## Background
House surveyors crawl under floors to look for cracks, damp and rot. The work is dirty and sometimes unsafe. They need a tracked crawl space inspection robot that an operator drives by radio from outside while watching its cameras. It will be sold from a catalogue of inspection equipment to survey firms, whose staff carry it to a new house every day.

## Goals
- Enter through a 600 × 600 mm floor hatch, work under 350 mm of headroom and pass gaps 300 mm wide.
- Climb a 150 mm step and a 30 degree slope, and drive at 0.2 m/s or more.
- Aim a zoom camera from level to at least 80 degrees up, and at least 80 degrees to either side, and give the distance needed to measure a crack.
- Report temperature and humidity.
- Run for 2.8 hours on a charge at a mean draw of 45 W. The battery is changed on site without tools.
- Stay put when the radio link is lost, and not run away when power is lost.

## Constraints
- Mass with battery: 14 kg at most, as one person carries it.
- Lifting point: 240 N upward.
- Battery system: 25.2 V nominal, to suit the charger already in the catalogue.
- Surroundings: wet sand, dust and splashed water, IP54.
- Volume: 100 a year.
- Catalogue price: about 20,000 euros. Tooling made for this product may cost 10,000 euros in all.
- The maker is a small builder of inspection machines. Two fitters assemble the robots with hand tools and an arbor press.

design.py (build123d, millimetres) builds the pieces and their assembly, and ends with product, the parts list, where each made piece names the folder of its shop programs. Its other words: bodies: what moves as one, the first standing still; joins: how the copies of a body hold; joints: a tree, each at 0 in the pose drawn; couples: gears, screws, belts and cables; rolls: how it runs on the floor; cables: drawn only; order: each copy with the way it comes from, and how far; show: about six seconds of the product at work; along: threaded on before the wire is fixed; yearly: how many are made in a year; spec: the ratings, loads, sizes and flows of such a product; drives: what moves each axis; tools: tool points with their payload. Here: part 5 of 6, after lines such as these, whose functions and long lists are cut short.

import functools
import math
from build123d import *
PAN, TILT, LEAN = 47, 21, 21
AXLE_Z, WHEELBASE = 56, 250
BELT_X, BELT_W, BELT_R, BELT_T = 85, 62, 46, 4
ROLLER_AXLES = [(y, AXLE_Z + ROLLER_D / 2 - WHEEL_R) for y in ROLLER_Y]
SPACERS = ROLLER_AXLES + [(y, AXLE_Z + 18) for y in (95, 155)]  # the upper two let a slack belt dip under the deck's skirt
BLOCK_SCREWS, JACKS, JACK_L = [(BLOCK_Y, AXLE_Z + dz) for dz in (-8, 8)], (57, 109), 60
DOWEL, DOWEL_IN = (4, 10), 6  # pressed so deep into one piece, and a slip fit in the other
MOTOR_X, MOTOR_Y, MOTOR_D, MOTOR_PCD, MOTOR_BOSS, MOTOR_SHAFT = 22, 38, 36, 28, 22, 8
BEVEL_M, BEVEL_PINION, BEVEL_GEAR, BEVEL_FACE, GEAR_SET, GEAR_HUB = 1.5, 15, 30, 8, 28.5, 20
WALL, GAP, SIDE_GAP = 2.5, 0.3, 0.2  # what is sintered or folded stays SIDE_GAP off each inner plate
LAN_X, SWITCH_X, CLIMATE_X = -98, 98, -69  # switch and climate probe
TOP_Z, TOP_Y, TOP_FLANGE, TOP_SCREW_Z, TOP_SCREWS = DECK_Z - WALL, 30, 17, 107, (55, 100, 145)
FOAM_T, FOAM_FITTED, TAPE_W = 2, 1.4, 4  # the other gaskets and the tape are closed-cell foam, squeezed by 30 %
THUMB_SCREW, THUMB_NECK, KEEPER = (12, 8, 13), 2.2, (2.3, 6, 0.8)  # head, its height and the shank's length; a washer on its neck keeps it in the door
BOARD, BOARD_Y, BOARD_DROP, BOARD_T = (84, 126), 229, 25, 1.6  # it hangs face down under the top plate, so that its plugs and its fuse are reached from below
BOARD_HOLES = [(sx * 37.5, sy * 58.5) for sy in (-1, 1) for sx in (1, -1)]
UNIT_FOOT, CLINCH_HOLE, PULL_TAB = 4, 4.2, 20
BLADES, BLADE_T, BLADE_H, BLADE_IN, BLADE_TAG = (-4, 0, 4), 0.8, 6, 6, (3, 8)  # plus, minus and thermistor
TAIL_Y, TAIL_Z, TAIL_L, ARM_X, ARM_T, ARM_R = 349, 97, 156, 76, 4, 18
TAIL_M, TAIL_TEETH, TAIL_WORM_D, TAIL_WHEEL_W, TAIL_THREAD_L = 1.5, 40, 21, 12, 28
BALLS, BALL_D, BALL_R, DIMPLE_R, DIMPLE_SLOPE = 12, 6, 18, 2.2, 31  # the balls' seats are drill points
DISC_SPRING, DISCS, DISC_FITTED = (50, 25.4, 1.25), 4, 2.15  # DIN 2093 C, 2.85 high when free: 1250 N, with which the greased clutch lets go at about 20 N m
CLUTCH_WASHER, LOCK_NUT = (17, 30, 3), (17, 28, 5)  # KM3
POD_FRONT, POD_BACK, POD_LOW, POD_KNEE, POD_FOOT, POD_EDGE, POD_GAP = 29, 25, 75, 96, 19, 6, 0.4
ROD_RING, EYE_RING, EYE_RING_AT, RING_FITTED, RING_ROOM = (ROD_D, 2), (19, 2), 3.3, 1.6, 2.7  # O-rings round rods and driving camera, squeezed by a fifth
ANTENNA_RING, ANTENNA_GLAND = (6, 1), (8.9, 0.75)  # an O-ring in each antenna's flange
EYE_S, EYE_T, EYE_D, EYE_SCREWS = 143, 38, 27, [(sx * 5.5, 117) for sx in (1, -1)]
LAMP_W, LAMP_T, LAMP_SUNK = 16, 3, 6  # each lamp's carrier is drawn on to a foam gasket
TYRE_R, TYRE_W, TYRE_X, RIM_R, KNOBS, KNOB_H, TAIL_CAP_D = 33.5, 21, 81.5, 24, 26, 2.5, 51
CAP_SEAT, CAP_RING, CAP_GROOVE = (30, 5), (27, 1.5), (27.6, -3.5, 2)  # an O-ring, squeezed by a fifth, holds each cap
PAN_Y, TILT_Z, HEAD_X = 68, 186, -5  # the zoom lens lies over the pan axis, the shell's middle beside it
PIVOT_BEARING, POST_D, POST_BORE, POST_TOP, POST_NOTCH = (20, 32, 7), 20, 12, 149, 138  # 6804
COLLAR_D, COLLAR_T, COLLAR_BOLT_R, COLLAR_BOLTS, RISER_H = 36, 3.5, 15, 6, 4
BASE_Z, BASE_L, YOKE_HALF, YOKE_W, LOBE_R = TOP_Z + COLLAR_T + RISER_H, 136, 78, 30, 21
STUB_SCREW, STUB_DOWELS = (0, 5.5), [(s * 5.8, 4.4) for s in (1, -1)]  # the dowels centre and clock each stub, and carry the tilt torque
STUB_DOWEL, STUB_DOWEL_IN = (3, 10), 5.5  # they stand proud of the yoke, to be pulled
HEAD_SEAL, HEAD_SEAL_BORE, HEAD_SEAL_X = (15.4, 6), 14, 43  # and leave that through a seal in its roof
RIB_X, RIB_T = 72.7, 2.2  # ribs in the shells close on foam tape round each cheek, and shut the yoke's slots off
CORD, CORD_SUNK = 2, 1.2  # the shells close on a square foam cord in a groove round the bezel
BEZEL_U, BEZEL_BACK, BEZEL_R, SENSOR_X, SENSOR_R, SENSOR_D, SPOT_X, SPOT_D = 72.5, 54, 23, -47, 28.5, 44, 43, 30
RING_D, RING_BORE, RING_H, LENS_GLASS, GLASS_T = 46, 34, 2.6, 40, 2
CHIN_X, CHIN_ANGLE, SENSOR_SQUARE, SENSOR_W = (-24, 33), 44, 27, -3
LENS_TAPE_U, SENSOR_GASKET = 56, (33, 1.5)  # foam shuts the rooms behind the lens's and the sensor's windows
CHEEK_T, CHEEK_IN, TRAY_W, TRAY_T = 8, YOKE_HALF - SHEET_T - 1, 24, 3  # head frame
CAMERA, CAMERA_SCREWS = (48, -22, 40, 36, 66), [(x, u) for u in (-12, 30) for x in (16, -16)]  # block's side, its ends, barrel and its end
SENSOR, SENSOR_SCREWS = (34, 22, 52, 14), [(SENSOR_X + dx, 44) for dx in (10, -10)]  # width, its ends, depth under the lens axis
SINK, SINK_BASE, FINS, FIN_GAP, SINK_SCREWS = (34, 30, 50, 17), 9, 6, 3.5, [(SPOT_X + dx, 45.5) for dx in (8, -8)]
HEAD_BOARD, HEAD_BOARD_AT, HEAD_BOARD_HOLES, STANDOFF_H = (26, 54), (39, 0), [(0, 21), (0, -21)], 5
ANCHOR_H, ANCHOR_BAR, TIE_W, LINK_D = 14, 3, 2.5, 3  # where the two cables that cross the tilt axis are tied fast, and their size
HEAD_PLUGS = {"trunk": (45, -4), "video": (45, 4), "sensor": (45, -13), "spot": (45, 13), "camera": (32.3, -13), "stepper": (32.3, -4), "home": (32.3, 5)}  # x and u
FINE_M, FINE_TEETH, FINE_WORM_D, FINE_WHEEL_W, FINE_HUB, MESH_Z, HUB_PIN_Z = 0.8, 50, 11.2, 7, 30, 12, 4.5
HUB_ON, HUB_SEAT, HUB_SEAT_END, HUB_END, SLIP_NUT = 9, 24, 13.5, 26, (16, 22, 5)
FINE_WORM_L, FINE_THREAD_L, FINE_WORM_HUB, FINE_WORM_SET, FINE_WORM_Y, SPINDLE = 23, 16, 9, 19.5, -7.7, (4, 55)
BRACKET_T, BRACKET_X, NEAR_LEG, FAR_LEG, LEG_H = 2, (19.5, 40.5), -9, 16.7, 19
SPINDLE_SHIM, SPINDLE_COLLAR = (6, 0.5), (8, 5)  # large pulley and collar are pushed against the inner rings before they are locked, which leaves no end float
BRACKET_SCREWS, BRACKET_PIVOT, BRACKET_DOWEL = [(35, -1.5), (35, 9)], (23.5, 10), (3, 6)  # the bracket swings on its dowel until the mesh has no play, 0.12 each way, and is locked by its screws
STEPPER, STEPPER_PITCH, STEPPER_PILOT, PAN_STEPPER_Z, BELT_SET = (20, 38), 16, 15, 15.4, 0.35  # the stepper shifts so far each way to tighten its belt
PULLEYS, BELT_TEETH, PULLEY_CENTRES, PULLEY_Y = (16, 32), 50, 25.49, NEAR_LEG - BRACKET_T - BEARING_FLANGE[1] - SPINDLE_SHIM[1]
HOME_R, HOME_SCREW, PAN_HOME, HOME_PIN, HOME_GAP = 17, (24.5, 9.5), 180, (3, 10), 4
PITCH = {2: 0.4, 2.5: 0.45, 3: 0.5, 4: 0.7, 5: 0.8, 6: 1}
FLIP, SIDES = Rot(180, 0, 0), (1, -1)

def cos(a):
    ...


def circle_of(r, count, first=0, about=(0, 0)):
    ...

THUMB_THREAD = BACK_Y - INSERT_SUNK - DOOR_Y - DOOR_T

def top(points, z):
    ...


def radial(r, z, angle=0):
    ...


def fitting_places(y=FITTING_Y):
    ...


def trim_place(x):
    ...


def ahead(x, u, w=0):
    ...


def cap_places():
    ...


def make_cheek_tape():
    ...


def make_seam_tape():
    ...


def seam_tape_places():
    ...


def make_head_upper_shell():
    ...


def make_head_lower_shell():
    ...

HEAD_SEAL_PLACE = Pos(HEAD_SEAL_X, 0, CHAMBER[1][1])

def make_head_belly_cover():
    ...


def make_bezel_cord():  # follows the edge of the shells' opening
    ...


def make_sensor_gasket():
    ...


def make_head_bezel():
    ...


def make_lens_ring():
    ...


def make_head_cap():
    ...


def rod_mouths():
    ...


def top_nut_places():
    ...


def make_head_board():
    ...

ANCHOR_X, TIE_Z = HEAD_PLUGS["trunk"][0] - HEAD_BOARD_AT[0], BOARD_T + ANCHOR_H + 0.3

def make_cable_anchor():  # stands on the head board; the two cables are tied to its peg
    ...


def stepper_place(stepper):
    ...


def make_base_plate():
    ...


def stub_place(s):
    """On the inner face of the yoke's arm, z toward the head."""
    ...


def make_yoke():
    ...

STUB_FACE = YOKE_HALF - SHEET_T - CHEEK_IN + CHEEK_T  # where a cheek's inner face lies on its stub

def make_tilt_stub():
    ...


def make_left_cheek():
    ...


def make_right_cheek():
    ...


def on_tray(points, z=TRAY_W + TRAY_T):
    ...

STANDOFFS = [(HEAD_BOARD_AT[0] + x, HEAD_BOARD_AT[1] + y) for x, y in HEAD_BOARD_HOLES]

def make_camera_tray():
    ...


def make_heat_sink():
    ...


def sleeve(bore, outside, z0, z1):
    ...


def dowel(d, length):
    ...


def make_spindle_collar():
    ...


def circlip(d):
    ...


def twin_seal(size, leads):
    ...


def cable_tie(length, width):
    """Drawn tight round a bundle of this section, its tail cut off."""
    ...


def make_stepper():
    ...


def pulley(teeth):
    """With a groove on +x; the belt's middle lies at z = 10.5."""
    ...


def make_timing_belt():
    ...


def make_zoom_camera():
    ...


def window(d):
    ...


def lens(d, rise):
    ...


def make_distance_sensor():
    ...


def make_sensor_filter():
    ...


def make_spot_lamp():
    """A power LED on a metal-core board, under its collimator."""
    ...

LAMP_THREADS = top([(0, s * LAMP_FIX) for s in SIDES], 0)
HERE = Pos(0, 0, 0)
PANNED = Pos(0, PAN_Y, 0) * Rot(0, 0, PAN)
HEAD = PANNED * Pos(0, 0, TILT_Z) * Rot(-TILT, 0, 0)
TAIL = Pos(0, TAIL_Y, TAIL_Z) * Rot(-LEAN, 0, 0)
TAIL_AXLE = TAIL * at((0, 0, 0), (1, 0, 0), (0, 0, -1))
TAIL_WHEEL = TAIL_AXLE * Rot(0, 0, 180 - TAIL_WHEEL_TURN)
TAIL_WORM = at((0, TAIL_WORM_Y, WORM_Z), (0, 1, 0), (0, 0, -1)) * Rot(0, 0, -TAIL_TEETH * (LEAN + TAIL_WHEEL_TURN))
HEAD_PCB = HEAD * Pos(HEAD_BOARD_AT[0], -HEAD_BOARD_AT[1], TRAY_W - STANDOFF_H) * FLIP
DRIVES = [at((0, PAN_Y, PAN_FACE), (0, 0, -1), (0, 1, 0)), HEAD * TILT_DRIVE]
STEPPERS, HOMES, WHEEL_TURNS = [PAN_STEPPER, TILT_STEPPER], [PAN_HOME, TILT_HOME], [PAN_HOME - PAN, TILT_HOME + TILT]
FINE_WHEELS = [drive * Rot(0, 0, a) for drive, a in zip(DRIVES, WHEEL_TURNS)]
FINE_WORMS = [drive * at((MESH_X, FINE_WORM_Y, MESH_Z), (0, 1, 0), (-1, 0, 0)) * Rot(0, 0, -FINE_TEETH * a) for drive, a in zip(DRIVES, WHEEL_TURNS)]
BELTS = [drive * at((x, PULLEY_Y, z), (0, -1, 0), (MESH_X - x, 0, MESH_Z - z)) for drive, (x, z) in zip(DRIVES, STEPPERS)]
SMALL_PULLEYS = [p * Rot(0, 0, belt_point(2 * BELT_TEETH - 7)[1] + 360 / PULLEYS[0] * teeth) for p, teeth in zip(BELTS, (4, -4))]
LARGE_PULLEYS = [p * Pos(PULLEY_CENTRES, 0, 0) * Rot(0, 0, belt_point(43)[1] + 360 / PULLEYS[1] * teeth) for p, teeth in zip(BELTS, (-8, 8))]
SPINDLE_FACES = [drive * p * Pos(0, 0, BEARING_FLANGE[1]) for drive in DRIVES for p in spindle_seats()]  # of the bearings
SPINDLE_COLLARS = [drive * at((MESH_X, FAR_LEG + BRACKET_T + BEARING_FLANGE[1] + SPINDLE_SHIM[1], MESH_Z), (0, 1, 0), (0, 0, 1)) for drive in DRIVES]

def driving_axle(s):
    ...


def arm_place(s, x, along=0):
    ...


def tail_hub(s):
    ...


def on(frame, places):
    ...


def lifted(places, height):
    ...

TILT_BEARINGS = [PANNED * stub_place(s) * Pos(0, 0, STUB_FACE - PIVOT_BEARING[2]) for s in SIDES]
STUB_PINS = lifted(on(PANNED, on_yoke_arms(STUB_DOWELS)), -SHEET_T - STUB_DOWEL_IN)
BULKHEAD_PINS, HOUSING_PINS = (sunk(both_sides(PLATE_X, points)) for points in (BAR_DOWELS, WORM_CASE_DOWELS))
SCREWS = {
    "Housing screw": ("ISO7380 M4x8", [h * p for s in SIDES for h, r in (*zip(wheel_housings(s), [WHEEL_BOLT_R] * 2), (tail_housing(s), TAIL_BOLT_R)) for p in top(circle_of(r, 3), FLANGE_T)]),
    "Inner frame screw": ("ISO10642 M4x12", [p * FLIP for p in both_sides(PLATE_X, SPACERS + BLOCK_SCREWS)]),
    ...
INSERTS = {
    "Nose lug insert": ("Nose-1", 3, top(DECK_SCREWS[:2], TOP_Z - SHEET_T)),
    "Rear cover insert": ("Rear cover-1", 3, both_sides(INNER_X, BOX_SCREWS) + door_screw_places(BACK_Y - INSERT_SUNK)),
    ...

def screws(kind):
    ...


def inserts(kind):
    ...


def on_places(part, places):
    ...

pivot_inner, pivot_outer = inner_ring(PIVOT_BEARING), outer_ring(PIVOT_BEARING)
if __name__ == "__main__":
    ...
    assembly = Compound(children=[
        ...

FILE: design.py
        *on_places(sleeve(SPINDLE[0] + 0.05, SPINDLE_SHIM[0], 0, SPINDLE_SHIM[1]), SPINDLE_FACES),  # Spindle shim
        *on_places(make_spindle_collar(), SPINDLE_COLLARS),  # Spindle collar
        *on_places(make_stepper(), [drive * stepper_place(stepper) for drive, stepper in zip(DRIVES, STEPPERS)]),  # Stepper
        *on_places(dowel(SPINDLE[0], 18.8), [drive * stepper_place(stepper) * Pos(0, 0, -3.8) for drive, stepper in zip(DRIVES, STEPPERS)]),  # Stepper shaft
        *on_places(pulley(PULLEYS[0]), SMALL_PULLEYS),  # Small pulley
        *on_places(pulley(PULLEYS[1]), LARGE_PULLEYS),  # Large pulley
        *on_places(make_timing_belt(), lifted(BELTS, 10.5)),  # Timing belt
        *on_places(sleeve(3.2, 6, 0, RISER_H), on(PANNED, top(circle_of(COLLAR_BOLT_R, COLLAR_BOLTS), BASE_Z - RISER_H))),  # Riser
        PANNED * Pos(0, 0, BASE_Z) * make_base_plate(),  # Base plate-1
        PANNED * make_yoke(),  # Yoke-1
        *on_places(make_tilt_stub(), [PANNED * stub_place(s) for s in SIDES]),  # Tilt stub
        *on_places(dowel(*STUB_DOWEL), STUB_PINS),  # Stub dowel
        *on_places(pivot_outer, TILT_BEARINGS),  # Tilt bearing outer ring
        *on_places(pivot_inner, TILT_BEARINGS),  # Tilt bearing inner ring
        PANNED * stub_place(1) * Pos(0, 0, STUB_FACE) * circlip(POST_D),  # Stub circlip-1
        HEAD * make_left_cheek(),  # Left cheek-1
        HEAD * make_right_cheek(),  # Right cheek-1
        HEAD * make_camera_tray(),  # Camera tray-1
        *on_places(make_cheek_tape(), [HEAD * Pos(HEAD_X + s * RIB_X, 0, 0) for s in SIDES]),  # Cheek tape
        *on_places(sleeve(3, CLINCH_HOLE, 0, TRAY_T + STANDOFF_H), [HEAD * p * FLIP for p in on_tray(STANDOFFS)]),  # Standoff
        HEAD_PCB * make_head_board(),  # Head board-1
        HEAD_PCB * make_cable_anchor(),  # Cable anchor-1
        HEAD_PCB * Pos(ANCHOR_X, 0, TIE_Z) * cable_tie(2 * HEAD_PLUGS["video"][1] + LINK_D, LINK_D),  # Head cable tie-1
        HEAD * make_zoom_camera(),  # Zoom camera-1
        HEAD * ahead(0, CAMERA[4] - 6) * lens(CAMERA[3] - 9, 3),  # Zoom camera lens-1
        HEAD * ahead(0, LENS_TAPE_U) * sleeve(CAMERA[3], CAMERA[3] + 2 * FOAM_T, 0, TAPE_W),  # Lens tape-1
        HEAD * make_distance_sensor(),  # Distance sensor-1
        HEAD * ahead(SENSOR_X, SENSOR[2], SENSOR_W) * make_sensor_filter(),  # Distance sensor filter-1
        HEAD * make_heat_sink(),  # Heat sink-1
        HEAD * ahead(SPOT_X, SINK[2]) * make_spot_lamp(),  # Spot lamp-1
        HEAD * make_head_bezel(),  # Head bezel-1
        HEAD * make_bezel_cord(),  # Bezel cord-1
        HEAD * ahead(SENSOR_X, BEZEL_BACK, SENSOR_W) * make_sensor_gasket(),  # Sensor gasket-1
        HEAD * ahead(SENSOR_X, BEZEL_U - 3.5) * window(SENSOR_D + 2),  # Sensor window-1
        HEAD * ahead(0, BEZEL_U - 2 * GLASS_T) * window(LENS_GLASS),  # Lens window-1
        HEAD * ahead(SPOT_X, BEZEL_U - 4.5) * window(SPOT_D + 4),  # Spot window-1
        HEAD * ahead(0, BEZEL_U) * make_lens_ring(),  # Lens ring-1
        HEAD * make_head_belly_cover(),  # Head belly cover-1
        *on_places(make_seam_tape(), on(HEAD, seam_tape_places())),  # Seam tape
        HEAD * HEAD_SEAL_PLACE * twin_seal(HEAD_SEAL, [(x - HEAD_SEAL_X, -u) for x, u in (HEAD_PLUGS["trunk"], HEAD_PLUGS["video"])]),  # Head seal-1
        HEAD * make_head_lower_shell(),  # Head lower shell-1
        HEAD * make_head_upper_shell(),  # Head upper shell-1
        *on_places(make_head_cap(), on(HEAD, cap_places())),  # Head cap
        *screws("Housing screw"),  # Housing screw
        *screws("Inner frame screw"),  # Inner frame screw
        *screws("Outer frame screw"),  # Outer frame screw
        *screws("Bar screw"),  # Bar screw
        *screws("Rail screw"),  # Rail screw
        *screws("Floor screw"),  # Floor screw
        *screws("Battery tray screw"),  # Battery tray screw
        *screws("Top plate screw"),  # Top plate screw
        *screws("Rear cover screw"),  # Rear cover screw
        *screws("Jack screw"),  # Jack screw
        *screws("Idler screw"),  # Idler screw
        *screws("Track motor screw"),  # Track motor screw
        *screws("Motor plate screw"),  # Motor plate screw
        *screws("Tail motor screw"),  # Tail motor screw
        *screws("Motor bar screw"),  # Motor bar screw
        *screws("Encoder set screw"),  # Encoder set screw
        *screws("Reader screw"),  # Reader screw
        *screws("Hub set screw"),  # Hub set screw
        *screws("Hub screw"),  # Hub screw
        *screws("Rod screw"),  # Rod screw
        *screws("Guard screw"),  # Guard screw
        *screws("Tail shell screw"),  # Tail shell screw
        *screws("Driving camera screw"),  # Driving camera screw
        *screws("Lamp screw"),  # Lamp screw
        *screws("Radio screw"),  # Radio screw
        *screws("Socket screw"),  # Socket screw
        *screws("Main board screw"),  # Main board screw
        *screws("Shelf screw"),  # Shelf screw
        *screws("Pan housing screw"),  # Pan housing screw
        *screws("Bracket screw"),  # Bracket screw
        *screws("Stepper screw"),  # Stepper screw
        *screws("Spindle set screw"),  # Spindle set screw
        *screws("Home switch screw"),  # Home switch screw
        *screws("Slip hub set screw"),  # Slip hub set screw
        *screws("Worm set screw"),  # Worm set screw
        *screws("Pulley set screw"),  # Pulley set screw
        *screws("Collar screw"),  # Collar screw
        *screws("Base screw"),  # Base screw
        *screws("Stub screw"),  # Stub screw
        *screws("Cheek screw"),  # Cheek screw
        *screws("Optics screw"),  # Optics screw
        *screws("Spot screw"),  # Spot screw
        *screws("Head board screw"),  # Head board screw
        *screws("Belly screw"),  # Belly screw
        *screws("Bezel screw"),  # Bezel screw
        *screws("Head shell screw"),  # Head shell screw
        *screws("Nape screw"),  # Nape screw
        *screws("Cover screw"),  # Cover screw
        *screws("Chin screw"),  # Chin screw
        *screws("Deck screw"),  # Deck screw
        *screws("Strap screw"),  # Strap screw
        *screws("Handle screw"),  # Handle screw
        *inserts("Nose lug insert"),  # Nose lug insert
        *inserts("Rear cover insert"),  # Rear cover insert
        *inserts("Battery tray insert"),  # Battery tray insert
        *inserts("Socket insert"),  # Socket insert
        *inserts("Head shell insert"),  # Head shell insert
        *inserts("Belly insert"),  # Belly insert
        *inserts("Bezel lug insert"),  # Bezel lug insert
        *inserts("Bezel chin insert"),  # Bezel chin insert
        *inserts("Tail shell insert"),  # Tail shell insert
        *inserts("Radio insert"),  # Radio insert
    ])


# ================================================================ product
BROWN, BLACK, CREAM, GOLD, PALE = "#5a2f26 paint", "#16171a paint", "#eadfb4 paint", "#c9a060 paint", "#e6e2dc plastic"
ANODISED = "#1a1b1f anodised"
NYLON, ALUMINIUM, SHEET, ACETAL, STAINLESS, BRONZE = "PA12", "aluminium 6061-T6", "aluminium 5052-H32", "acetal (POM)", "stainless steel 303", "phosphor bronze"
MADE = {
    (NYLON, BROWN): ["Deck", "Nose", "Side panel"],
    (NYLON, GOLD): ["Nose insert"],
    (NYLON, CREAM): ["Hub disc"],
    (NYLON, BLACK): ["Track cover", "Rear cover", "Battery door", "Head upper shell", "Head lower shell", "Head belly cover", "Tail front shell", "Tail rear shell", "Wheel guard", "Cable guard"],
    (NYLON, "#2b2d32 paint"): ["Head bezel"],
    (NYLON, "light grey plastic"): ["Battery tray", "Cable anchor", "Cable liner"],
    (NYLON, "black plastic"): ["Slide rail"],
    ("foam", "black rubber"): ["Shelf gasket", "Door gasket", "Nose gasket", "Brow gasket", "Sensor gasket", "Pod gasket", "Lamp gasket"],
    ("rubber EPDM", "black rubber"): ["Floor gasket"],
    ("rubber NR", "#303236 rubber"): ["Track belt"],
    ("rubber NR", "black rubber"): ["Tail tyre"],
    (ALUMINIUM, ANODISED): ["Left inner plate", "Right inner plate", "Left outer plate", "Right outer plate", "Tail arm", "Handle strap", "Handle bar", "Base plate", "Pan shaft", "Tail housing", "Heat sink"],
    ("aluminium 7075-T6", ANODISED): ["Tail hub"],
    (ALUMINIUM, "#d2a85e anodised"): ["Lens ring"],
    (ALUMINIUM, "aluminium"): ["Bulkhead", "Motor plate", "Motor bar", "Worm housing", "Floor rail", "Tension block", "Drive housing", "Wheel housing", "Tail rod", "Pan housing", "Tilt stub", "Left cheek", "Right cheek", "Camera tray"],
    (SHEET, ANODISED): ["Floor", "Top plate"],
    ("structural steel S355", BLACK): ["Yoke"],
    (ACETAL, "black plastic"): ["Sprocket", "Idler", "Roller", "Tail wheel"],
    (ACETAL, PALE): ["Head cap", "Tail cap"],
    (STAINLESS, "stainless steel"): ["Sprocket shaft", "Idler axle", "Plate spacer", "Tail axle", "Fine worm", "Slip hub"],
    ("alloy steel 42CrMo4", "steel"): ["Tail worm", "Ball cage"],
    ("case-hardening steel 16MnCr5", "steel"): ["Clutch hub", "Clutch ring"],
    (BRONZE, "bronze"): ["Fine worm wheel"],
    ("stainless steel 304", "stainless steel"): ["Pan bracket", "Tilt bracket"],
    ("FR4", "green plastic"): ["Main board", "Head board"],
}


def xyz(v):
    return [round(c, 3) for c in (v.position if isinstance(v, Location) else v)]


def out_of(place, *way):
    """A direction in a place's frame; its z if none is given."""
    return xyz((place * Pos(*(way or (0, 0, 1)))).position - place.position)


def threads(places, d, depth, pitch=None, male=False):
    return [{"male": male, "d": d, "pitch": pitch or PITCH[d], "from": xyz(p), "to": xyz(p * Pos(0, 0, -depth))} for p in places]


def bought(name, material, finish, grams, **more):
    return {"bought": name, "material": material, "finish": finish, "grams": grams, **more}


TRACK_MOTOR = "planetary gear motor with encoder, 36 mm, keyed shaft, 51:1, 24 V 1 A, 110 rpm, 1.5 N m"
WORM_MOTOR = "planetary gear motor, 36 mm, keyed shaft, 27:1, 24 V 1 A, 200 rpm, 0.9 N m"
NEMA_8 = "hybrid stepper motor NEMA 8, 38 long, 0.6 A, 0.03 N m"
ABSOLUTE = "absolute magnetic ring encoder, 18 bit, ring 41 x 15, reader with side cable outlet"
BLADE_SOCKET = "blade connector, 3 poles, 15 A"
BUTTON = "panel push button 19 mm, latching, flush, 5 A"
ZOOM, WIDE, RANGER = "36x zoom block camera, 12 V 4 W, IP video", "sealed wide-angle bullet camera 19 mm, IP video over Ethernet, 12 V 1.5 W", "laser distance sensor, 12 V 1 W"
MOTOR_THREADS = threads(top(circle_of(MOTOR_PCD / 2, 4, 45), 0), 3, 7)
IN_THE_WET = [f"{use} screw" for use in ("Cover", "Housing", "Inner frame", "Outer frame", "Bar", "Rail", "Floor", "Battery tray", "Top plate", "Rear cover", "Idler", "Hub", "Rod", "Chin", "Tail shell", "Lamp", "Driving camera", "Head shell", "Nape", "Stub", "Collar")]
BRIGHT = [f"{use} screw" for use in ("Deck", "Bezel", "Handle", "Strap", "Base", "Guard")]
BOUGHT = {
    **{f"{use} bearing {ring} ring": {"bought": f"BEARING {size}"} for use, size in (("Wheel", 6001), ("Idler", 6001), ("Pinion", 6803), ("Roller", 6800), ("Tail", 6002), ("Worm", 6802), ("Pan", 6804), ("Tilt", 6804)) for ring in ("outer", "inner")},
    **{kind: {"bought": standard} for kind, (standard, _) in SCREWS.items()},
    **{kind: {"bought": f"INSERT M{m}x4"} for kind, (_, m, _) in INSERTS.items()},
    **{kind: {"bought": SCREWS[kind][0], "material": "stainless steel 304", "finish": "blackened steel"} for kind in IN_THE_WET},
    **{kind: {"bought": SCREWS[kind][0], "material": "stainless steel 304", "finish": "stainless steel"} for kind in BRIGHT},
    "Jack screw": bought(f"socket cap screw M4 x {JACK_L}, threaded to the head, A2", "stainless steel 304", "stainless steel", 5.4, threads=threads([HERE], 4, JACK_L, male=True)),
    "Arm bush": bought("nylon snap-in cable bush for a 10 mm hole, bore 8, 4 mm panel", "PA6", "black plastic", 0.2),
    **{f"Thrust bearing {ring} ring": bought("double-row angular contact ball bearing 3002-2RS, 15 x 32 x 13, C0 5.4 kN", "bearing steel 100Cr6", "steel", grams) for ring, grams in (("outer", 31), ("inner", 14))},
    "Bulkhead dowel": {"bought": "ISO2338 {}x{}".format(*DOWEL)},
    "Motor dowel": {"bought": "ISO2338 {}x{}".format(*DOWEL)},
    "Bracket dowel": {"bought": "ISO2338 {}x{}".format(*BRACKET_DOWEL)},
    "Stub dowel": bought("hardened dowel pin 3 m6 x 10, stainless, ISO 8734", "stainless steel 420", "ground steel", 0.55),
    "Housing dowel": bought("pull dowel pin 4 m6 x 10 with an M2.5 extractor thread, stainless", "stainless steel 420", "stainless steel", 0.8),
    "Board standoff": {"bought": f"STANDOFF M3x{BOARD_DROP}"},
    "Top plate nut": {"bought": "CLINCH M3"},
    "Standoff": {"bought": "STANDOFF M3x8"},
    "Stop pin": bought("hardened dowel pin 4 m6 x 12, steel, ISO 8734", "hardened steel, 60 HRC", "ground steel", 1.2),
    "Home pin": bought("hardened dowel pin 3 m6 x 10, steel, ISO 8734", "hardened steel, 60 HRC", "ground steel", 0.55),
    "Worm spindle": bought("ground shaft {} h6 x {}, stainless".format(*SPINDLE), "stainless steel 420", "ground steel", 5.4),
    **{f"Spindle bearing {ring} ring": bought("flanged ball bearing F684ZZ, 4 x 9 x 4, flange 10.3 x 1, C0 230 N", "bearing steel 100Cr6", "steel", grams) for ring, grams in (("outer", 0.8), ("inner", 0.3))},
    "Spindle collar": bought("shaft collar DIN 705 A, 4 x 8 x 5, stainless", STAINLESS, "stainless steel", 1.4, threads=threads([radial(SPINDLE_COLLAR[0] / 2, SPINDLE_COLLAR[1] / 2)], 2.5, 2)),
    "Idler washer": {"bought": "ISO7089 M5"},
    "Clutch ball": {"bought": f"BALL {BALL_D}"},
    "Clutch washer": {"bought": "ISO7089 M16"},
    "Clutch nut": bought("slotted locknut KM3, M17x1, 28 x 5, DIN 981", "steel C45", "steel", 13, threads=threads([Pos(0, 0, LOCK_NUT[2])], LOCK_NUT[0], LOCK_NUT[2], 1)),
    "Tail worm wheel": bought("throated worm wheel, module 1.5, 40 teeth, for a right-hand single-start worm 21, bore 30 with keyway 8", BRONZE, "bronze", 225),
    "Slip nut": bought("thin hexagon nut M16x1, hexagon 22, 5 thick, stainless", STAINLESS, "stainless steel", 8.6, threads=threads([Pos(0, 0, SLIP_NUT[2])], SLIP_NUT[0], SLIP_NUT[2], 1)),
    "Spindle shim": bought("inner ring spacer 4 x 6 x 0.5, stainless", "stainless steel 304", "stainless steel", 0.06),
    "Gear shim": bought("shim ring DIN 988 12 x 18 x 0.5", "spring steel", "steel", 0.55),
    **{f"{place} seal": bought(f"slit silicone seal for two 3 mm cables in a {bore} mm bore, 6 long", "silicone", "grey rubber", grams) for place, bore, grams in (("Post", POST_BORE, 0.8), ("Head", HEAD_SEAL_BORE, 1.1))},
    **{f"{seam} sealant": bought("MS polymer sealant, black, from a cartridge", "rubber", "black rubber", grams) for seam, grams in (("Left top", 1.5), ("Right top", 1.5), ("Case", 0.6))},
    **{f"{place} tape": bought(f"self-adhesive closed-cell foam tape {TAPE_W} x {FOAM_T}, {length} long", "foam", "black rubber", length / 1000) for place, length in (("Case", 200), ("Cheek", 295), ("Seam", 148), ("Lens", 120))},

    "Bezel cord": bought(f"closed-cell foam cord {CORD} x {CORD}, 370 long", "foam", "black rubber", 0.2),
    "Felt ring": bought("oiled wool felt ring for a 36 mm shaft, outside 44, 2 thick", "felt", "grey fabric", 0.4),
    **{f"{place} ring": {"bought": "ORING {}x{}".format(*size)} for place, size in (("Cap", CAP_RING), ("Rod", ROD_RING), ("Eye", EYE_RING), ("Antenna", ANTENNA_RING))},
    **{f"{place} cable tie": bought("cable tie 2.5 x 100, nylon, 80 N", "pa66", "natural white nylon", 0.3, flexible=True) for place in ("Head", "Tail")},
    "Cable seal": bought("slit silicone single-cable seal, bore 4, outside 7, 7 long", "silicone", "grey rubber", 0.2),
    "Track cord": bought("endless rubberised aramid band, 780 x 56 x 0.8", "fabric", "#c9b24a plastic", 42),
    "Grommet": bought("rubber grommet for a 16 mm hole, 16 x 12, 2 mm panel", "rubber", "black rubber", 1.4, flexible=True),
    "Door screw": bought("captive knurled thumb screw M3 x 13, necked shank, head 12 x 8, with a nylon locking patch", STAINLESS, "stainless steel", 7.4, threads=threads([Pos(0, 0, THUMB_THREAD)], 3, THUMB_SCREW[2] + THUMB_THREAD, male=True)),
    "Door screw keeper": bought("nylon retaining washer for M3, 2.3 x 6 x 0.8", "PA6", "natural white nylon", 0.03, flexible=True),
    "Wheel seal": bought("rotary shaft seal 17 x 28 x 7, type A, nbr", "rubber", "black rubber", 5.9),
    "Tail seal": bought("rotary shaft seal 15 x 26 x 7, type A, nbr", "rubber", "black rubber", 5.4),
    "Sprocket key": bought("parallel key DIN6885 A 5 x 5 x 20, steel C45", "steel C45", "steel", 3.7),
    "Gear key": bought("parallel key DIN6885 A 4 x 4 x 14, steel C45", "steel C45", "steel", 1.65),
    "Clutch key": bought("parallel key DIN6885 A 5 x 5 x 18, steel C45", "steel C45", "steel", 3.3),
    "Worm wheel key": bought("parallel key DIN6885 AB 8 x 7 x 11, steel C45", "steel C45", "steel", 4.5),
    "Hub key": bought("parallel key DIN6885 B 5 x 5 x 14, steel C45", "steel C45", "steel", 2.75),
    "Sprocket circlip": bought("shaft circlip DIN 471 15 x 1, groove 14.3 x 1.1", "stainless spring steel 301", "stainless steel", 0.7),
    "Idler circlip": bought("shaft circlip DIN 471 12 x 1, groove 11.5 x 1.1", "stainless spring steel 301", "stainless steel", 0.5),
    "Gear circlip": bought("shaft circlip DIN 471 12 x 1, groove 11.5 x 1.1", "stainless spring steel 301", "stainless steel", 0.5),
    "Worm circlip": bought("shaft circlip DIN 471 15 x 1, groove 14.3 x 1.1", "stainless spring steel 301", "stainless steel", 0.7),
    "Stub circlip": bought("shaft circlip DIN 471 20 x 1.2, groove 19 x 1.3", "spring steel", "blackened steel", 1.3),
    "Bevel gear": bought("straight bevel gear, module 1.5, 30 teeth, bore 12 with keyway 4, hardened", "steel C45", "blackened steel", 76),
    "Bevel pinion": bought("straight bevel pinion, module 1.5, 15 teeth, hub ground to 17, bore 8 with keyway 2, hardened", "steel C45", "blackened steel", 27),
    "Track motor": bought(TRACK_MOTOR, "steel and zinc", "steel", 409, threads=MOTOR_THREADS),
    "Track motor shaft": bought(TRACK_MOTOR, "steel C45", "steel", 11),
    "Tail motor": bought(WORM_MOTOR, "steel and zinc", "steel", 367, threads=MOTOR_THREADS),
    "Tail motor shaft": bought(WORM_MOTOR, "steel C45", "steel", 11),
    "Disc spring": bought("disc spring DIN 2093 C, 50 x 25.4 x 1.25, 1550 N", "spring steel", "blackened steel", 14.3),
    "Slip spring": bought("disc spring DIN 2093 C, 31.5 x 16.3 x 0.8, 687 N", "spring steel", "blackened steel", 3.6),
    "Encoder ring": bought(ABSOLUTE, "mild steel S235", "blackened steel", 112.5, threads=threads([radial(13.5, 14, a) for a in (0, 90)], 4, 6)),
    "Encoder reader": bought(ABSOLUTE, "zinc", "zinc", 32),
    "Reader spacer": bought("aluminium round spacer M3 x 3, plain, outside 6", ALUMINIUM, "aluminium", 0.2),
    "Riser": bought("stainless round spacer M3 x 4, plain, outside 6", STAINLESS, "stainless steel", 0.6),
    "Stub axle": bought("shoulder screw 8 x 16, M6, ISO 7379, 12.9", "alloy steel 42CrMo4", "blackened steel", 13.5, threads=threads([Pos(0, 0, -2.6)], 6, 8.4, male=True)),
    "Driving camera": bought(WIDE, ALUMINIUM, BLACK, 22, threads=threads([ahead(x, POD_FRONT - WALL, s) for x, s in EYE_SCREWS], 2, 3)),
    "Driving camera lens": bought(WIDE, "glass", "#1b2740 plastic", 1),
    "Driving lamp": bought("LED lamp bar, three white LEDs under a sealed lens, 12 V 1.5 W", ALUMINIUM, "#eaf3ff plastic", 9, threads=threads(LAMP_THREADS, 2, LAMP_T)),
    "Radio": bought("wireless LAN access point module with PoE splitter, a second powered Ethernet port and two switched outputs, 12 V 3 W", ALUMINIUM, "aluminium", 45),
    "Antenna": bought("right-angle 2.4 GHz stub antenna on a sealed SMA bulkhead socket", "ABS", "black plastic", 9, threads=threads([HERE], 6.35, 7, 0.706, True)),
    "Antenna nut": bought("thin panel nut 1/4-36, hexagon 7.9, 1.8 thick, brass", "brass C360", "brass", 0.4, threads=threads([Pos(0, 0, 1.8)], 6.35, 1.8, 0.706)),
    "Battery": bought("hard-cased lithium-ion battery pack 7S 25.2 V 5.8 Ah with protection board and thermistor", "lithium cells", "#27466e plastic", 640),
    "Battery socket": bought(BLADE_SOCKET, "PA6", "black plastic", 3),
    "Battery contact": bought(BLADE_SOCKET, "brass C260", "brass", 0.7),
    "Computer": bought("single-board computer in a finned case, 12 V 8 W", ALUMINIUM, ANODISED, 190),
    "Ethernet switch": bought("five-port embedded Ethernet switch with passive PoE and small board plugs, 12 V 2 W", ALUMINIUM, "aluminium", 95),
    "LAN socket": bought("sealed RJ45 panel coupler M20 x 1.5 with cap", "PA6", "black plastic", 18, threads=threads([HERE], 20, 12, 1.5, True)),
    "Main switch": bought(BUTTON, "stainless steel 304", "stainless steel", 21.6, threads=threads([HERE], 19, 16, 1, True)),
    "Main switch button": bought(BUTTON, "stainless steel 304", "stainless steel", 3.6),
    "Switch nut": bought("thin panel nut M19x1, hexagon 22, 3 thick, brass", "brass C360", "nickel", 3.4, threads=threads([Pos(0, 0, 3)], 19, 3, 1)),
    "Climate probe": bought("temperature and humidity probe M12 x 1.5, 5 V", "PA6", "black plastic", 5, threads=threads([HERE], 12, 12, 1.5, True)),
    "LAN nut": bought("thin panel nut M20x1.5, hexagon 24, 3 thick, brass", "brass C360", "nickel", 4.7, threads=threads([Pos(0, 0, 3)], 20, 3, 1.5)),
    "Probe nut": bought("thin panel nut M12x1.5, hexagon 15, 2.8 thick, brass", "brass C360", "nickel", 1.9, threads=threads([Pos(0, 0, 2.8)], 12, 2.8, 1.5)),
    "Home switch": bought(f"slotted optical switch, {HOME_GAP} mm gap, 5 V", "PC", "black plastic", 0.8),
    "Stepper": bought(NEMA_8, "laminated steel", "black paint", 83, threads=threads(top(circle_of(STEPPER_PITCH / 2 / cos(45), 4, 45), 0), 2, 2.5)),
    "Stepper shaft": bought(NEMA_8, STAINLESS, "steel", 1.8),
    "Small pulley": bought("timing pulley GT2, 16 teeth, 6 mm belt, bore 4", ALUMINIUM, "aluminium", 3.5, threads=threads([radial(6.5, 3)], 3, 4.5)),
    "Large pulley": bought("timing pulley GT2, 32 teeth, 6 mm belt, bore 4", ALUMINIUM, "aluminium", 9.5, threads=threads([radial(6.5, 3)], 3, 4.5)),
    "Timing belt": bought("timing belt round-tooth 2 mm, 6 wide, endless, 100 long, 50 teeth", "rubber", "black rubber", 0.7, flexible=True),
    "Zoom camera": bought(ZOOM, ALUMINIUM, "#101114 paint", 260, threads=threads(on_tray(CAMERA_SCREWS, TRAY_W), 3, 6)),
    "Zoom camera lens": bought(ZOOM, "glass", "#241a3c plastic", 4),
    "Distance sensor": bought(RANGER, "PC", "black plastic", 60, threads=threads(on_tray(SENSOR_SCREWS, TRAY_W), 3, 6)),
    "Distance sensor filter": bought(RANGER, "glass", "#b4d2a0 plastic", 2),
    "Spot lamp": bought("LED spot lamp with collimator and current driver on a metal-core board, 12 V 3 W", "acrylic", "#f6faff plastic", 14),
    "Sensor window": bought(f"coated glass window {SENSOR_D + 2} x {GLASS_T}", "glass", "clear", 8.3),
    "Lens window": bought(f"coated glass window {LENS_GLASS} x {GLASS_T}", "glass", "clear", 6.3),
    "Spot window": bought(f"coated glass window {SPOT_D + 4} x {GLASS_T}", "glass", "clear", 4.5),
}
PIECES = {name: {"folder": name.lower().replace(" ", "_"), "material": material, "finish": finish} for (material, finish), names in MADE.items() for name in names} | BOUGHT


def each(name, *numbers):
    return [f"{name}-{n}" for n in numbers]


def share(name, count, k=0):
    """The k-th run of so many copies: left before right, pan before tilt."""
    return each(name, *range(k * count + 1, (k + 1) * count + 1))


def every(kind):
    return share(kind, len((SCREWS | INSERTS)[kind][-1]))


def one(k, *names):
    return [f"{name}-{k + 1}" for name in names]


def rings(use, n):
    return [f"{use} bearing outer ring-{n}", f"{use} bearing inner ring-{n}"]


# ---- bodies and joints
HANDS, AXES, ROLLERS = ("left", "right"), ("pan", "tilt"), ("front", "middle", "rear")
BODIES = {"chassis": ["Right inner plate-1"], "main switch": ["Main switch button-1"]}
for k, hand in enumerate(HANDS):
    BODIES[f"{hand} sprocket"] = one(k, "Sprocket", "Sprocket shaft", "Sprocket key", "Sprocket circlip", "Gear key", "Bevel gear", "Gear shim", "Gear circlip") + share("Wheel bearing inner ring", 2, k)
    BODIES[f"{hand} pinion"] = one(k, "Bevel pinion", "Track motor shaft") + share("Pinion bearing inner ring", 2, k)
    BODIES[f"{hand} idler"] = one(k, "Idler") + share("Idler bearing outer ring", 2, k)
    for n, end in enumerate(ROLLERS, k * len(ROLLERS)):
        BODIES[f"{hand} {end} roller"] = one(n, "Roller") + share("Roller bearing outer ring", 2, n)
    BODIES[f"{hand} tail wheel"] = one(k, "Tail wheel", "Tail tyre", "Tail cap", "Cap ring")
for k, axis in enumerate(AXES):
    small, large = share("Pulley set screw", 2, k)
    BODIES[f"{axis} worm"] = one(k, "Fine worm", "Worm spindle", "Worm set screw", "Large pulley", "Spindle collar", "Spindle set screw") + [large] + share("Spindle bearing inner ring", 2, k) + share("Spindle shim", 2, k)
    BODIES[f"{axis} rotor"] = one(k, "Stepper shaft", "Small pulley") + [small]
BODIES["tail worm"] = one(0, "Tail worm", "Tail motor shaft", "Worm circlip", "Thrust bearing inner ring", "Worm bearing inner ring")
BODIES["tail"] = (  # the worm wheel turns on the axle when the clutch slips
    one(0, "Tail axle", "Tail worm wheel", "Worm wheel key", "Clutch hub", "Ball cage", "Clutch key", "Clutch ring", "Clutch washer", "Encoder ring", "Wheel guard", "Arm bush", "Cable guard", "Tail front shell", "Tail rear shell", "Pod gasket", "Eye ring", "Driving camera", "Driving camera lens", "Radio")
    + [copy for k in (0, 1) for copy in one(k, "Clutch nut", "Tail bearing inner ring", "Hub key", "Tail hub", "Tail arm", "Tail rod", "Stub axle", "Driving lamp", "Lamp gasket", "Antenna", "Antenna nut", "Antenna ring", "Cable seal")]
    + [copy for kind in ("Encoder set screw", "Hub set screw", "Hub screw", "Rod screw", "Guard screw", "Tail shell screw", "Driving camera screw", "Lamp screw", "Radio screw", "Tail shell insert", "Radio insert") for copy in every(kind)]
    + share("Rod ring", len(rod_mouths()))
    + share("Clutch ball", BALLS)
    + share("Disc spring", DISCS)
)
BODIES["yoke"] = (  # the two wheels turn on their hubs when the head is forced
    one(0, "Pan shaft", "Post seal", "Cable liner", "Base plate", "Yoke", "Stub circlip")
    + [copy for k in (0, 1) for copy in one(k, "Pan bearing inner ring", "Tilt bearing inner ring", "Tilt stub", "Slip hub", "Fine worm wheel", "Slip spring", "Slip nut", "Home pin", "Slip hub set screw")]
    + [copy for kind in ("Collar screw", "Base screw", "Stub screw") for copy in every(kind)]
    + share("Riser", COLLAR_BOLTS)
    + share("Stub dowel", len(STUB_PINS))
)
BODIES["head"] = (
    one(0, "Camera tray", "Left cheek", "Right cheek", "Tilt bracket", "Head board", "Cable anchor", "Head cable tie", "Zoom camera", "Zoom camera lens", "Distance sensor", "Distance sensor filter", "Heat sink", "Spot lamp")
    + one(0, "Head bezel", "Sensor window", "Lens window", "Spot window", "Lens ring", "Head belly cover", "Head lower shell", "Head upper shell", "Bezel cord", "Lens tape", "Sensor gasket", "Head seal")
    + one(1, "Home switch", "Home switch screw", "Bracket dowel", "Stepper", "Timing belt")
    + [copy for name, count in (("Spindle bearing outer ring", 2), ("Bracket screw", 2), ("Stepper screw", 4)) for copy in share(name, count, 1)]
    + [copy for name in ("Tilt bearing outer ring", "Standoff", "Head cap", "Cheek tape", "Seam tape") for copy in share(name, 2)]
    + [copy for kind in ("Cheek screw", "Optics screw", "Spot screw", "Head board screw", "Belly screw", "Bezel screw", "Head shell screw", "Nape screw", "Head shell insert", "Belly insert", "Bezel lug insert", "Bezel chin insert") for copy in every(kind)]
)


def hinge(name, parent, moves, point, axis, **more):
    return {"name": name, "type": "hinge", "on": parent, "moves": moves, "at": xyz(point), "axis": xyz(axis), **more}


ACROSS, AFT, ABOVE, BELOW, FORE = (1, 0, 0), (0, 1, 0), (0, 0, 1), (0, 0, -1), (0, -1, 0)
JOINTS = [
    hinge("pan", "chassis", "yoke", (0, PAN_Y, TOP_Z), ABOVE, range=[-90 - PAN, 90 - PAN]),
    hinge("tilt", "yoke", "head", HEAD, out_of(HEAD, -1, 0, 0), range=[-3 - TILT, 90 - TILT]),
    hinge("tail", "chassis", "tail", TAIL, (-1, 0, 0), range=[15 - LEAN, 150 - LEAN]),  # from 75 degrees above the track line to 60 below it
    hinge("tail worm", "chassis", "tail worm", TAIL_WORM, AFT),
    {"name": "main switch", "type": "slide", "on": "chassis", "moves": "main switch", "at": xyz(fitting_places()[1]), "axis": xyz(FORE), "range": [0, 2.5]},
]
COUPLES = [{"follows": "tail worm", "drive": "tail", "ratio": -TAIL_TEETH, "between": ["Tail worm-1", "Tail worm wheel-1"]}]
for k, (hand, s) in enumerate(zip(HANDS, SIDES)):
    JOINTS += [
        hinge(f"{hand} track", "chassis", f"{hand} sprocket", (s * BELT_X, 0, AXLE_Z), ACROSS),
        hinge(f"{hand} pinion", "chassis", f"{hand} pinion", (s * MOTOR_X, MOTOR_Y, AXLE_Z), AFT),
        hinge(f"{hand} idler", "chassis", f"{hand} idler", (s * BELT_X, WHEELBASE, AXLE_Z), ACROSS),
        hinge(f"{hand} tail wheel", "tail", f"{hand} tail wheel", arm_place(s, TYRE_X + TYRE_W / 2, TAIL_L), ACROSS),
        *[hinge(f"{hand} {end} roller", "chassis", f"{hand} {end} roller", (s * BELT_X, y, z), ACROSS) for end, (y, z) in zip(ROLLERS, ROLLER_AXLES)],
    ]
    COUPLES += [
        {"follows": f"{hand} pinion", "drive": f"{hand} track", "ratio": -s * BEVEL_GEAR / BEVEL_PINION, "between": one(k, "Bevel pinion", "Bevel gear")},
        {"follows": f"{hand} idler", "drive": f"{hand} track", "between": one(k, "Idler", "Sprocket"), "belt": f"Track belt-{k + 1}"},
    ]
for k, (axis, parent, sense) in enumerate(zip(AXES, ("chassis", "head"), SIDES)):
    JOINTS += [hinge(f"{axis} worm", parent, f"{axis} worm", FINE_WORMS[k], out_of(FINE_WORMS[k])), hinge(f"{axis} rotor", parent, f"{axis} rotor", BELTS[k], out_of(FINE_WORMS[k]))]
    COUPLES += [
        {"follows": f"{axis} worm", "drive": axis, "ratio": sense * FINE_TEETH, "between": one(k, "Fine worm", "Fine worm wheel")},
        {"follows": f"{axis} rotor", "drive": f"{axis} worm", "between": one(k, "Small pulley", "Large pulley"), "belt": f"Timing belt-{k + 1}"},
    ]


def joined(how, copies, host):
    return [[copy, host, how] for copy in copies]


JOINS = [
    *[join for kind, (host, _, _) in INSERTS.items() for join in joined("press", every(kind), host)],  # pressed in hot, so that the nylon melts round their knurls
    *joined("press", share("Top plate nut", len(top_nut_places())) + share("Board standoff", len(BOARD_HOLES)), "Top plate-1"),
    *joined("glue", one(0, "Shelf gasket", "Left top sealant", "Right top sealant"), "Top plate-1"),
    *joined("glue", share("Case sealant", 2) + ["Case tape-1"], "Rear cover-1"),
    *joined("glue", share("Nose gasket", 2) + ["Brow gasket-1"], "Nose-1"),
    ["Floor gasket-1", "Floor-1", "glue"],
    ["Door gasket-1", "Battery door-1", "glue"],
    *joined("press", share("Bulkhead dowel", 4) + share("Motor dowel", 2) + share("Pinion bearing outer ring", 4), "Bulkhead-1"),
    *joined("press", share("Housing dowel", 4) + share("Motor dowel", 2, 1), "Worm housing-1"),
    *joined("press", one(0, "Thrust bearing inner ring", "Worm bearing inner ring"), "Tail worm-1"),
    ["Worm circlip-1", "Tail worm-1", "snap"],
    ["Post seal-1", "Pan shaft-1", "press"],
    *joined("snap", share("Grommet", 2), "Top plate-1"),
    ["Arm bush-1", "Tail arm-2", "snap"],
    ["Cable liner-1", "Slip hub-1", "snap"],
    ["Stub circlip-1", "Tilt stub-1", "snap"],
    ["Head cable tie-1", "Cable anchor-1", "tie"],
    ["Zoom camera lens-1", "Zoom camera-1", "glue"],  # the camera is bought with its lens mounted
    *joined("glue", share("Nose insert", 2), "Nose-1"),
    *joined("press", share("Hub key", 2) + one(0, "Clutch key", "Cable seal"), "Tail axle-1"),
    *joined("press", share("Pan bearing outer ring", 2) + share("Stop pin", 2), "Pan housing-1"),
    *joined("press", one(0, "Tail worm wheel", "Worm wheel key"), "Clutch hub-1"),
    *joined("press", share("Standoff", 2), "Camera tray-1"),
    *joined("glue", one(0, "Sensor window", "Lens window", "Spot window", "Lens ring", "Bezel cord", "Sensor gasket"), "Head bezel-1"),
    *joined("glue", share("Seam tape", 2), "Head belly cover-1"),
    ["Head seal-1", "Head belly cover-1", "press"],
    ["Lens tape-1", "Zoom camera-1", "glue"],
    *joined("glue", share("Lamp gasket", 2) + ["Pod gasket-1"], "Tail front shell-1"),
    ["Cable seal-2", "Tail rear shell-1", "press"],
    ["Eye ring-1", "Tail front shell-1", "snap"],
]
PUSHED = [*joined("press", share("Tail bearing inner ring", 2), "Tail axle-1"), *joined("press", share("Pan bearing inner ring", 2), "Pan shaft-1")]
for k in (0, 1):
    JOINS += [
        [f"Wheel bearing outer ring-{2 * k + 2}", f"Wheel housing-{k + 1}", "press"],
        [*one(k, "Wheel seal", "Drive housing"), "press"],
        *joined("press", share("Pinion bearing inner ring", 2, k), f"Bevel pinion-{k + 1}"),
        *joined("press", [f"Wheel bearing inner ring-{2 * k + 1}"] + one(k, "Sprocket key", "Gear key"), f"Sprocket shaft-{k + 1}"),
        *joined("snap", one(k, "Sprocket circlip", "Gear circlip"), f"Sprocket shaft-{k + 1}"),
        *joined("snap", share("Idler circlip", 2, k), f"Idler axle-{k + 1}"),
        *joined("press", share("Idler bearing outer ring", 2, k), f"Idler-{k + 1}"),
        [*one(k, "Track belt", "Track cord"), "overmould"],
        *joined("glue", share("Hub disc", 2, k) + one(k, "Side panel"), f"Track cover-{k + 1}"),
        *joined("press", one(k, "Tail seal", "Tail bearing outer ring"), f"Tail housing-{k + 1}"),
        *joined("press", one(k, "Tail tyre", "Cap ring"), f"Tail wheel-{k + 1}"),
        [*one(k, "Cap ring", "Tail cap"), "snap"],
        *joined("press", share("Spindle bearing outer ring", 2, k), f"{AXES[k].capitalize()} bracket-1"),
        [f"Bracket dowel-{k + 1}", ("Pan housing-1", "Right cheek-1")[k], "press"],
        [*one(k, "Home pin", "Slip hub"), "press"],
        *joined("press", share("Stub dowel", len(STUB_DOWELS), k), f"Tilt stub-{k + 1}"),
        [f"Tilt bearing outer ring-{k + 1}", f"{HANDS[k].capitalize()} cheek-1", "press"],
        [f"Cheek tape-{k + 1}", f"{HANDS[k].capitalize()} cheek-1", "glue"],
    ]
    PUSHED += [[f"Wheel bearing inner ring-{2 * k + 2}", f"Sprocket shaft-{k + 1}", "press"], *joined("press", share("Idler bearing inner ring", 2, k), f"Idler axle-{k + 1}"), [*one(k, "Tilt bearing inner ring", "Tilt stub"), "press"]]
    for n in range(len(ROLLERS)):
        number = k * len(ROLLERS) + n
        JOINS += joined("press", share("Roller bearing outer ring", 2, number), f"Roller-{number + 1}")
        PUSHED += joined("press", share("Roller bearing inner ring", 2, number), f"Plate spacer-{k * len(SPACERS) + n + 1}")
JOINS += PUSHED  # these inner rings have no interference: they are pushed on by hand, and shoulders, circlips or their outer rings keep them there


# ---- order of assembly
def put(copies, way=None, travel=30, **more):
    step = {"put": [copies] if isinstance(copies, str) else copies, **more}
    return [step | {"from": xyz(way), "travel": travel} if way else step]


def fit(kind, copies=None):
    """Screws or inserts, each along its own axis; those that come the same way go in one step."""
    places, ways = (SCREWS | INSERTS)[kind][-1], {}
    travel = float(SCREWS[kind][0].split("x")[1]) + 2 if kind in SCREWS else 6
    for copy in copies or every(kind):
        ways.setdefault(tuple(out_of(places[int(copy.rsplit("-")[-1]) - 1])), []).append(copy)
    return [step for way, names in ways.items() for step in put(names, way, travel)]


def fit_share(kind, k):
    return fit(kind, share(kind, len(every(kind)) // 2, k))


def built(name, steps, way=None, travel=30, **more):
    """A group that is built aside, then put in as one."""
    return [{"group": name, "steps": steps}] + put(f"@{name}", way, travel, **more)


def pressed(name, places, travel):
    return [step for n, p in enumerate(places, 1) for step in put(f"{name}-{n}", out_of(p), travel)]


def side_frame(k):
    s, hand = SIDES[k], HANDS[k]
    out, back = (s, 0, 0), (-s, 0, 0)
    shaft = put(f"Sprocket shaft-{k + 1}") + put(rings("Wheel", 2 * k + 1), back, 35) + built(f"{hand} drive housing", put(f"Drive housing-{k + 1}") + put(f"Wheel seal-{k + 1}", out, 12), out, 60)
    return (
        put(f"{hand.capitalize()} inner plate-1")
        + built(f"{hand} drive shaft", shaft, out, 30)
        + built(f"{hand} tail housing", put(f"Tail housing-{k + 1}") + put(f"Tail seal-{k + 1}", back, 12) + put(rings("Tail", k + 1), out, 12), out, 10)
        + fit("Housing screw", share("Housing screw", 3, 3 * k) + share("Housing screw", 3, 3 * k + 2))
        + put(f"Gear shim-{k + 1}", back, 25)
        + put(f"Gear key-{k + 1}", out_of(driving_axle(s), 1, 0, 0), 8)
        + put(f"Bevel gear-{k + 1}", back, 25)
        + put(f"Gear circlip-{k + 1}", back, 6)
        + put(share("Plate spacer", len(SPACERS), k), out, 10)
        + put(f"Tension block-{k + 1}", out, 10)
        + fit_share("Inner frame screw", k)
        + put(f"Floor rail-{k + 1}", back, 10)
        + fit_share("Rail screw", k)
        + (put(share("Reader spacer", 2), back, 10) + put("Encoder reader-1", back, 10) + fit("Reader screw") if s < 0 else [])
    )


def roller(n, s):
    return built(f"roller {n + 1}", put(f"Roller-{n + 1}") + put(rings("Roller", 2 * n + 1), (-s, 0, 0), 8) + put(rings("Roller", 2 * n + 2), (s, 0, 0), 8), ABOVE, 12)


def track(k):
    s, hand = SIDES[k], HANDS[k]
    out, back = (s, 0, 0), (-s, 0, 0)
    (inner_clip, outer_clip), axle = share("Idler circlip", 2, k), f"Idler axle-{k + 1}"
    idler = put(f"Idler-{k + 1}") + put(rings("Idler", 2 * k + 2), out, 12)
    idler += built(f"{hand} idler axle", put(axle) + put(outer_clip, out, 12), out, 60)  # as far as its circlip; a tube through the open bore backs the inner ring
    idler += put(rings("Idler", 2 * k + 1), back, 25) + put(inner_clip, back, 18)  # a sleeve pushes both rings, while wheel and axle stand on the anvil
    belt = put(f"Track cord-{k + 1}") + put(f"Track belt-{k + 1}", in_place="poured")  # they come cured together from the drum
    belt += built(f"{hand} idler wheel", idler, FORE, 50) + [step for n in range(len(ROLLERS)) for step in roller(k * len(ROLLERS) + n, s)]  # the loop is spread by hand to let these in
    outer = put(f"{hand.capitalize()} outer plate-1") + built(f"{hand} outer housing", put(f"Wheel housing-{k + 1}") + put(rings("Wheel", 2 * k + 2), back, 12), back, 10) + fit("Housing screw", share("Housing screw", 3, 3 * k + 1))
    return (
        put(f"Slide rail-{2 * k + 1}", out, 66)
        + put(f"Sprocket key-{k + 1}", out_of(driving_axle(s), 1, 0, 0), 8)
        + put(f"Sprocket-{k + 1}", out, 50)
        + put(f"Sprocket circlip-{k + 1}", out, 15)
        + built(f"{hand} belt", belt, out, 70)
        + put(f"Slide rail-{2 * k + 2}", out, 12)
        + fit_share("Jack screw", k)
        + built(f"{hand} outer frame", outer, out, 20)
        + fit_share("Outer frame screw", k)
        + put(f"Idler washer-{k + 1}", out, 5)
        + fit_share("Idler screw", k)
    )


def track_cover(k):
    out = (SIDES[k], 0, 0)
    return built(f"{HANDS[k]} cover", put(f"Track cover-{k + 1}") + put(share("Hub disc", 2, k) + one(k, "Side panel"), out, 10), out, 15) + fit_share("Cover screw", k)


def worm_drive(k):
    drive, axis = DRIVES[k], AXES[k]
    up, outward, far, near_ = out_of(drive), out_of(drive, 1, 0, 0), out_of(drive, 0, 1, 0), out_of(drive, 0, -1, 0)
    near_shim, far_shim = share("Spindle shim", 2, k)
    clutch = put(f"Slip hub-{k + 1}") + put(f"Home pin-{k + 1}", out_of(FINE_WHEELS[k], 1, 0, 0), 12) + [step for copy in one(k, "Fine worm wheel", "Slip spring", "Slip nut") for step in put(copy, up, 20)]
    belt = put(one(k, "Small pulley", "Large pulley")) + put(f"Timing belt-{k + 1}", in_place="wound")  # the belt is endless, and is laid round the loose pulleys
    return (
        built(f"{axis} clutch", clutch, up, 20)
        + fit_share("Slip hub set screw", k)
        + put(f"Home switch-{k + 1}", out_of(drive * Rot(0, 0, HOMES[k]), 1, 0, 0), 15)
        + fit_share("Home switch screw", k)
        + put(f"Bracket dowel-{k + 1}", up, 8)
        + built(f"{axis} bracket", put(f"{axis.capitalize()} bracket-1") + put(rings("Spindle", 2 * k + 1), near_, 6) + put(rings("Spindle", 2 * k + 2), far, 6), path=[out_of(drive, 0, 0, BRACKET_T + 0.5), out_of(drive, 20, 0, 0)])
        + fit_share("Bracket screw", k)
        + put(f"Fine worm-{k + 1}", outward, 45)
        + put(f"Worm spindle-{k + 1}", near_, 40)
        + fit_share("Worm set screw", k)
        + put(far_shim, far, 10)
        + put(f"Spindle collar-{k + 1}", far, 10)
        + fit_share("Spindle set screw", k)
        + put(one(k, "Stepper", "Stepper shaft"), far, 20)
        + fit_share("Stepper screw", k)
        + put(near_shim, near_, 22)
        + built(f"{axis} belt", belt, near_, 20)
        + fit_share("Pulley set screw", k)
    )


def tail_side(k):
    s = SIDES[k]
    out = (s, 0, 0)
    wheel = put(f"Tail wheel-{k + 1}") + put(f"Tail tyre-{k + 1}", out, 25)
    return (
        put(f"Hub key-{k + 1}", out_of(tail_hub(s), 1, 0, 0), 8)
        + put(f"Tail hub-{k + 1}", out, 18)
        + fit_share("Hub set screw", k)
        + (built("rear pod", REAR_POD, out, 10) if k else [])
        + put(f"Tail arm-{k + 1}", out, 10)
        + fit_share("Hub screw", k)
    ), (
        (put("Cable seal-1", out, 14) + put("Arm bush-1", out, 8) + put("Cable guard-1", out, 10) if k else put("Wheel guard-1", out, 10))
        + fit_share("Guard screw", k)
        + built(f"{HANDS[k]} tail wheel", wheel, out, 10)
        + put(f"Stub axle-{k + 1}", out, 40)
        + built(f"{HANDS[k]} cap", put(f"Tail cap-{k + 1}") + put(f"Cap ring-{k + 1}", (-s, 0, 0), 6), out, 10)
    )


LEFT, RIGHT = (1, 0, 0), (-1, 0, 0)
HEAD_UP, HEAD_DOWN, HEAD_FORE, HEAD_LEFT, HEAD_RIGHT = (out_of(HEAD, *way) for way in (ABOVE, BELOW, FORE, LEFT, RIGHT))
TAIL_FORE, TAIL_AFT = out_of(TAIL, *FORE), out_of(TAIL, *AFT)
TRACK_MOTORS = (
    put("Bulkhead-1")
    + pressed("Bulkhead dowel", BULKHEAD_PINS, 8)
    + put(share("Motor dowel", 2), AFT, 8)
    + [step for n, way in enumerate((FORE, AFT) * 2, 1) for step in put(rings("Pinion", n), way, 8)]
    + put(share("Bevel pinion", 2), FORE, 15)  # pressed in while the inner rings are backed from behind
    + built("motor plate", put("Motor plate-1") + [step for k in (0, 1) for step in put(one(k, "Track motor", "Track motor shaft"), AFT, 25)] + fit("Track motor screw"), AFT, 22)
    + fit("Motor plate screw")
)
CLUTCH = (
    put("Tail axle-1")
    + built("worm wheel", put("Clutch hub-1") + put("Worm wheel key-1", out_of(TAIL_WHEEL, 1, 0, 0), 8) + put("Tail worm wheel-1", RIGHT, 15), LEFT, 90)
    + put("Clutch key-1", out_of(TAIL_AXLE, 1, 0, 0), 8)
    + put("Ball cage-1", LEFT, 72)
    + put(share("Clutch ball", BALLS), LEFT, 8)
    + [step for copy in ["Clutch ring-1", *share("Disc spring", DISCS), "Clutch washer-1", *share("Clutch nut", 2)] for step in put(copy, LEFT, 68)]
    + put("Encoder ring-1", RIGHT, 56)
    + fit("Encoder set screw")
)
TAIL_GEAR = (
    put("Worm housing-1")
    + put(share("Motor dowel", 2, 1), FORE, 8)
    + built("worm shaft", put("Tail worm-1") + put(rings("Thrust", 1), FORE, 20) + put("Worm circlip-1", FORE, 6), FORE, 70)
    + put(rings("Worm", 1), AFT, 12)
    + built("tail motor", put("Motor bar-1") + put(one(0, "Tail motor", "Tail motor shaft"), FORE, 25) + fit("Tail motor screw"), FORE, 22)
    + fit("Motor bar screw")
)
PAN_UNIT = (
    put("Pan housing-1")
    + put(share("Stop pin", 2), BELOW, 10)
    + put(rings("Pan", 1), ABOVE, 10)
    + put("Pan shaft-1", ABOVE, 36)  # as far as its shoulder; a tube through the open bore backs the inner ring
    + put(rings("Pan", 2), BELOW, 20)  # a sleeve pushes both rings, while housing and shaft stand on the anvil
    + worm_drive(0)
    + put("Cable liner-1", BELOW, 22)
)
TOP = (
    put("Top plate-1")
    + pressed("Top plate nut", top_nut_places(), 4)
    + put(share("Board standoff", len(BOARD_HOLES)), ABOVE, 28)
    + put(share("Grommet", 2), ABOVE, 8)
    + put("Shelf gasket-1", ABOVE, 4)
    + built("pan unit", PAN_UNIT, BELOW, 55)
    + fit("Pan housing screw")
    + put(one(0, "Computer", "Ethernet switch"), ABOVE, 10)
    + fit("Shelf screw")
    + put("Main board-1", BELOW, 10)
    + fit("Main board screw")
)
BAY = put("Battery tray-1") + fit("Battery tray insert") + fit("Socket insert") + put(["Battery socket-1", *share("Battery contact", len(BLADES))], FORE, 16) + fit("Socket screw")
HULL = put("Floor-1") + put("Floor gasket-1", ABOVE, 4) + built("battery bay", BAY, ABOVE, 20) + fit("Battery tray screw")
DOOR = put("Battery door-1") + put("Door gasket-1", FORE, 5) + put(share("Door screw", 2), AFT, 15) + put(share("Door screw keeper", 2), FORE, 12)
NOSE = put("Nose-1") + fit("Nose lug insert") + put(share("Nose insert", 2), out_of(trim_place(0)), 8) + put("Nose gasket-1", LEFT, 5) + put("Nose gasket-2", RIGHT, 5) + put("Brow gasket-1", ABOVE, 22)
DECK = (
    put("Deck-1")
    + put(one(0, "LAN socket", "Climate probe"), AFT, 30)
    + put(one(0, "Main switch", "Main switch button"), AFT, 45)
    + [step for name, x in (("LAN", LAN_X), ("Switch", SWITCH_X), ("Probe", CLIMATE_X)) for step in put(f"{name} nut-1", path=[[0, -38, 0], [-x, 0, 0], [0, 0, -50]])]
)
BEZEL = put("Head bezel-1") + fit("Bezel lug insert") + fit("Bezel chin insert") + put(one(0, "Sensor window", "Lens window", "Spot window"), HEAD_FORE, 8) + put("Lens ring-1", HEAD_FORE, 8)
BEZEL += put("Sensor gasket-1", out_of(HEAD, *AFT), 15) + put("Bezel cord-1", in_place="wound")
BELLY = put("Head belly cover-1") + fit("Belly insert") + put("Seam tape-1", HEAD_FORE, 8) + put(["Seam tape-2", "Head seal-1"], HEAD_UP, 10)
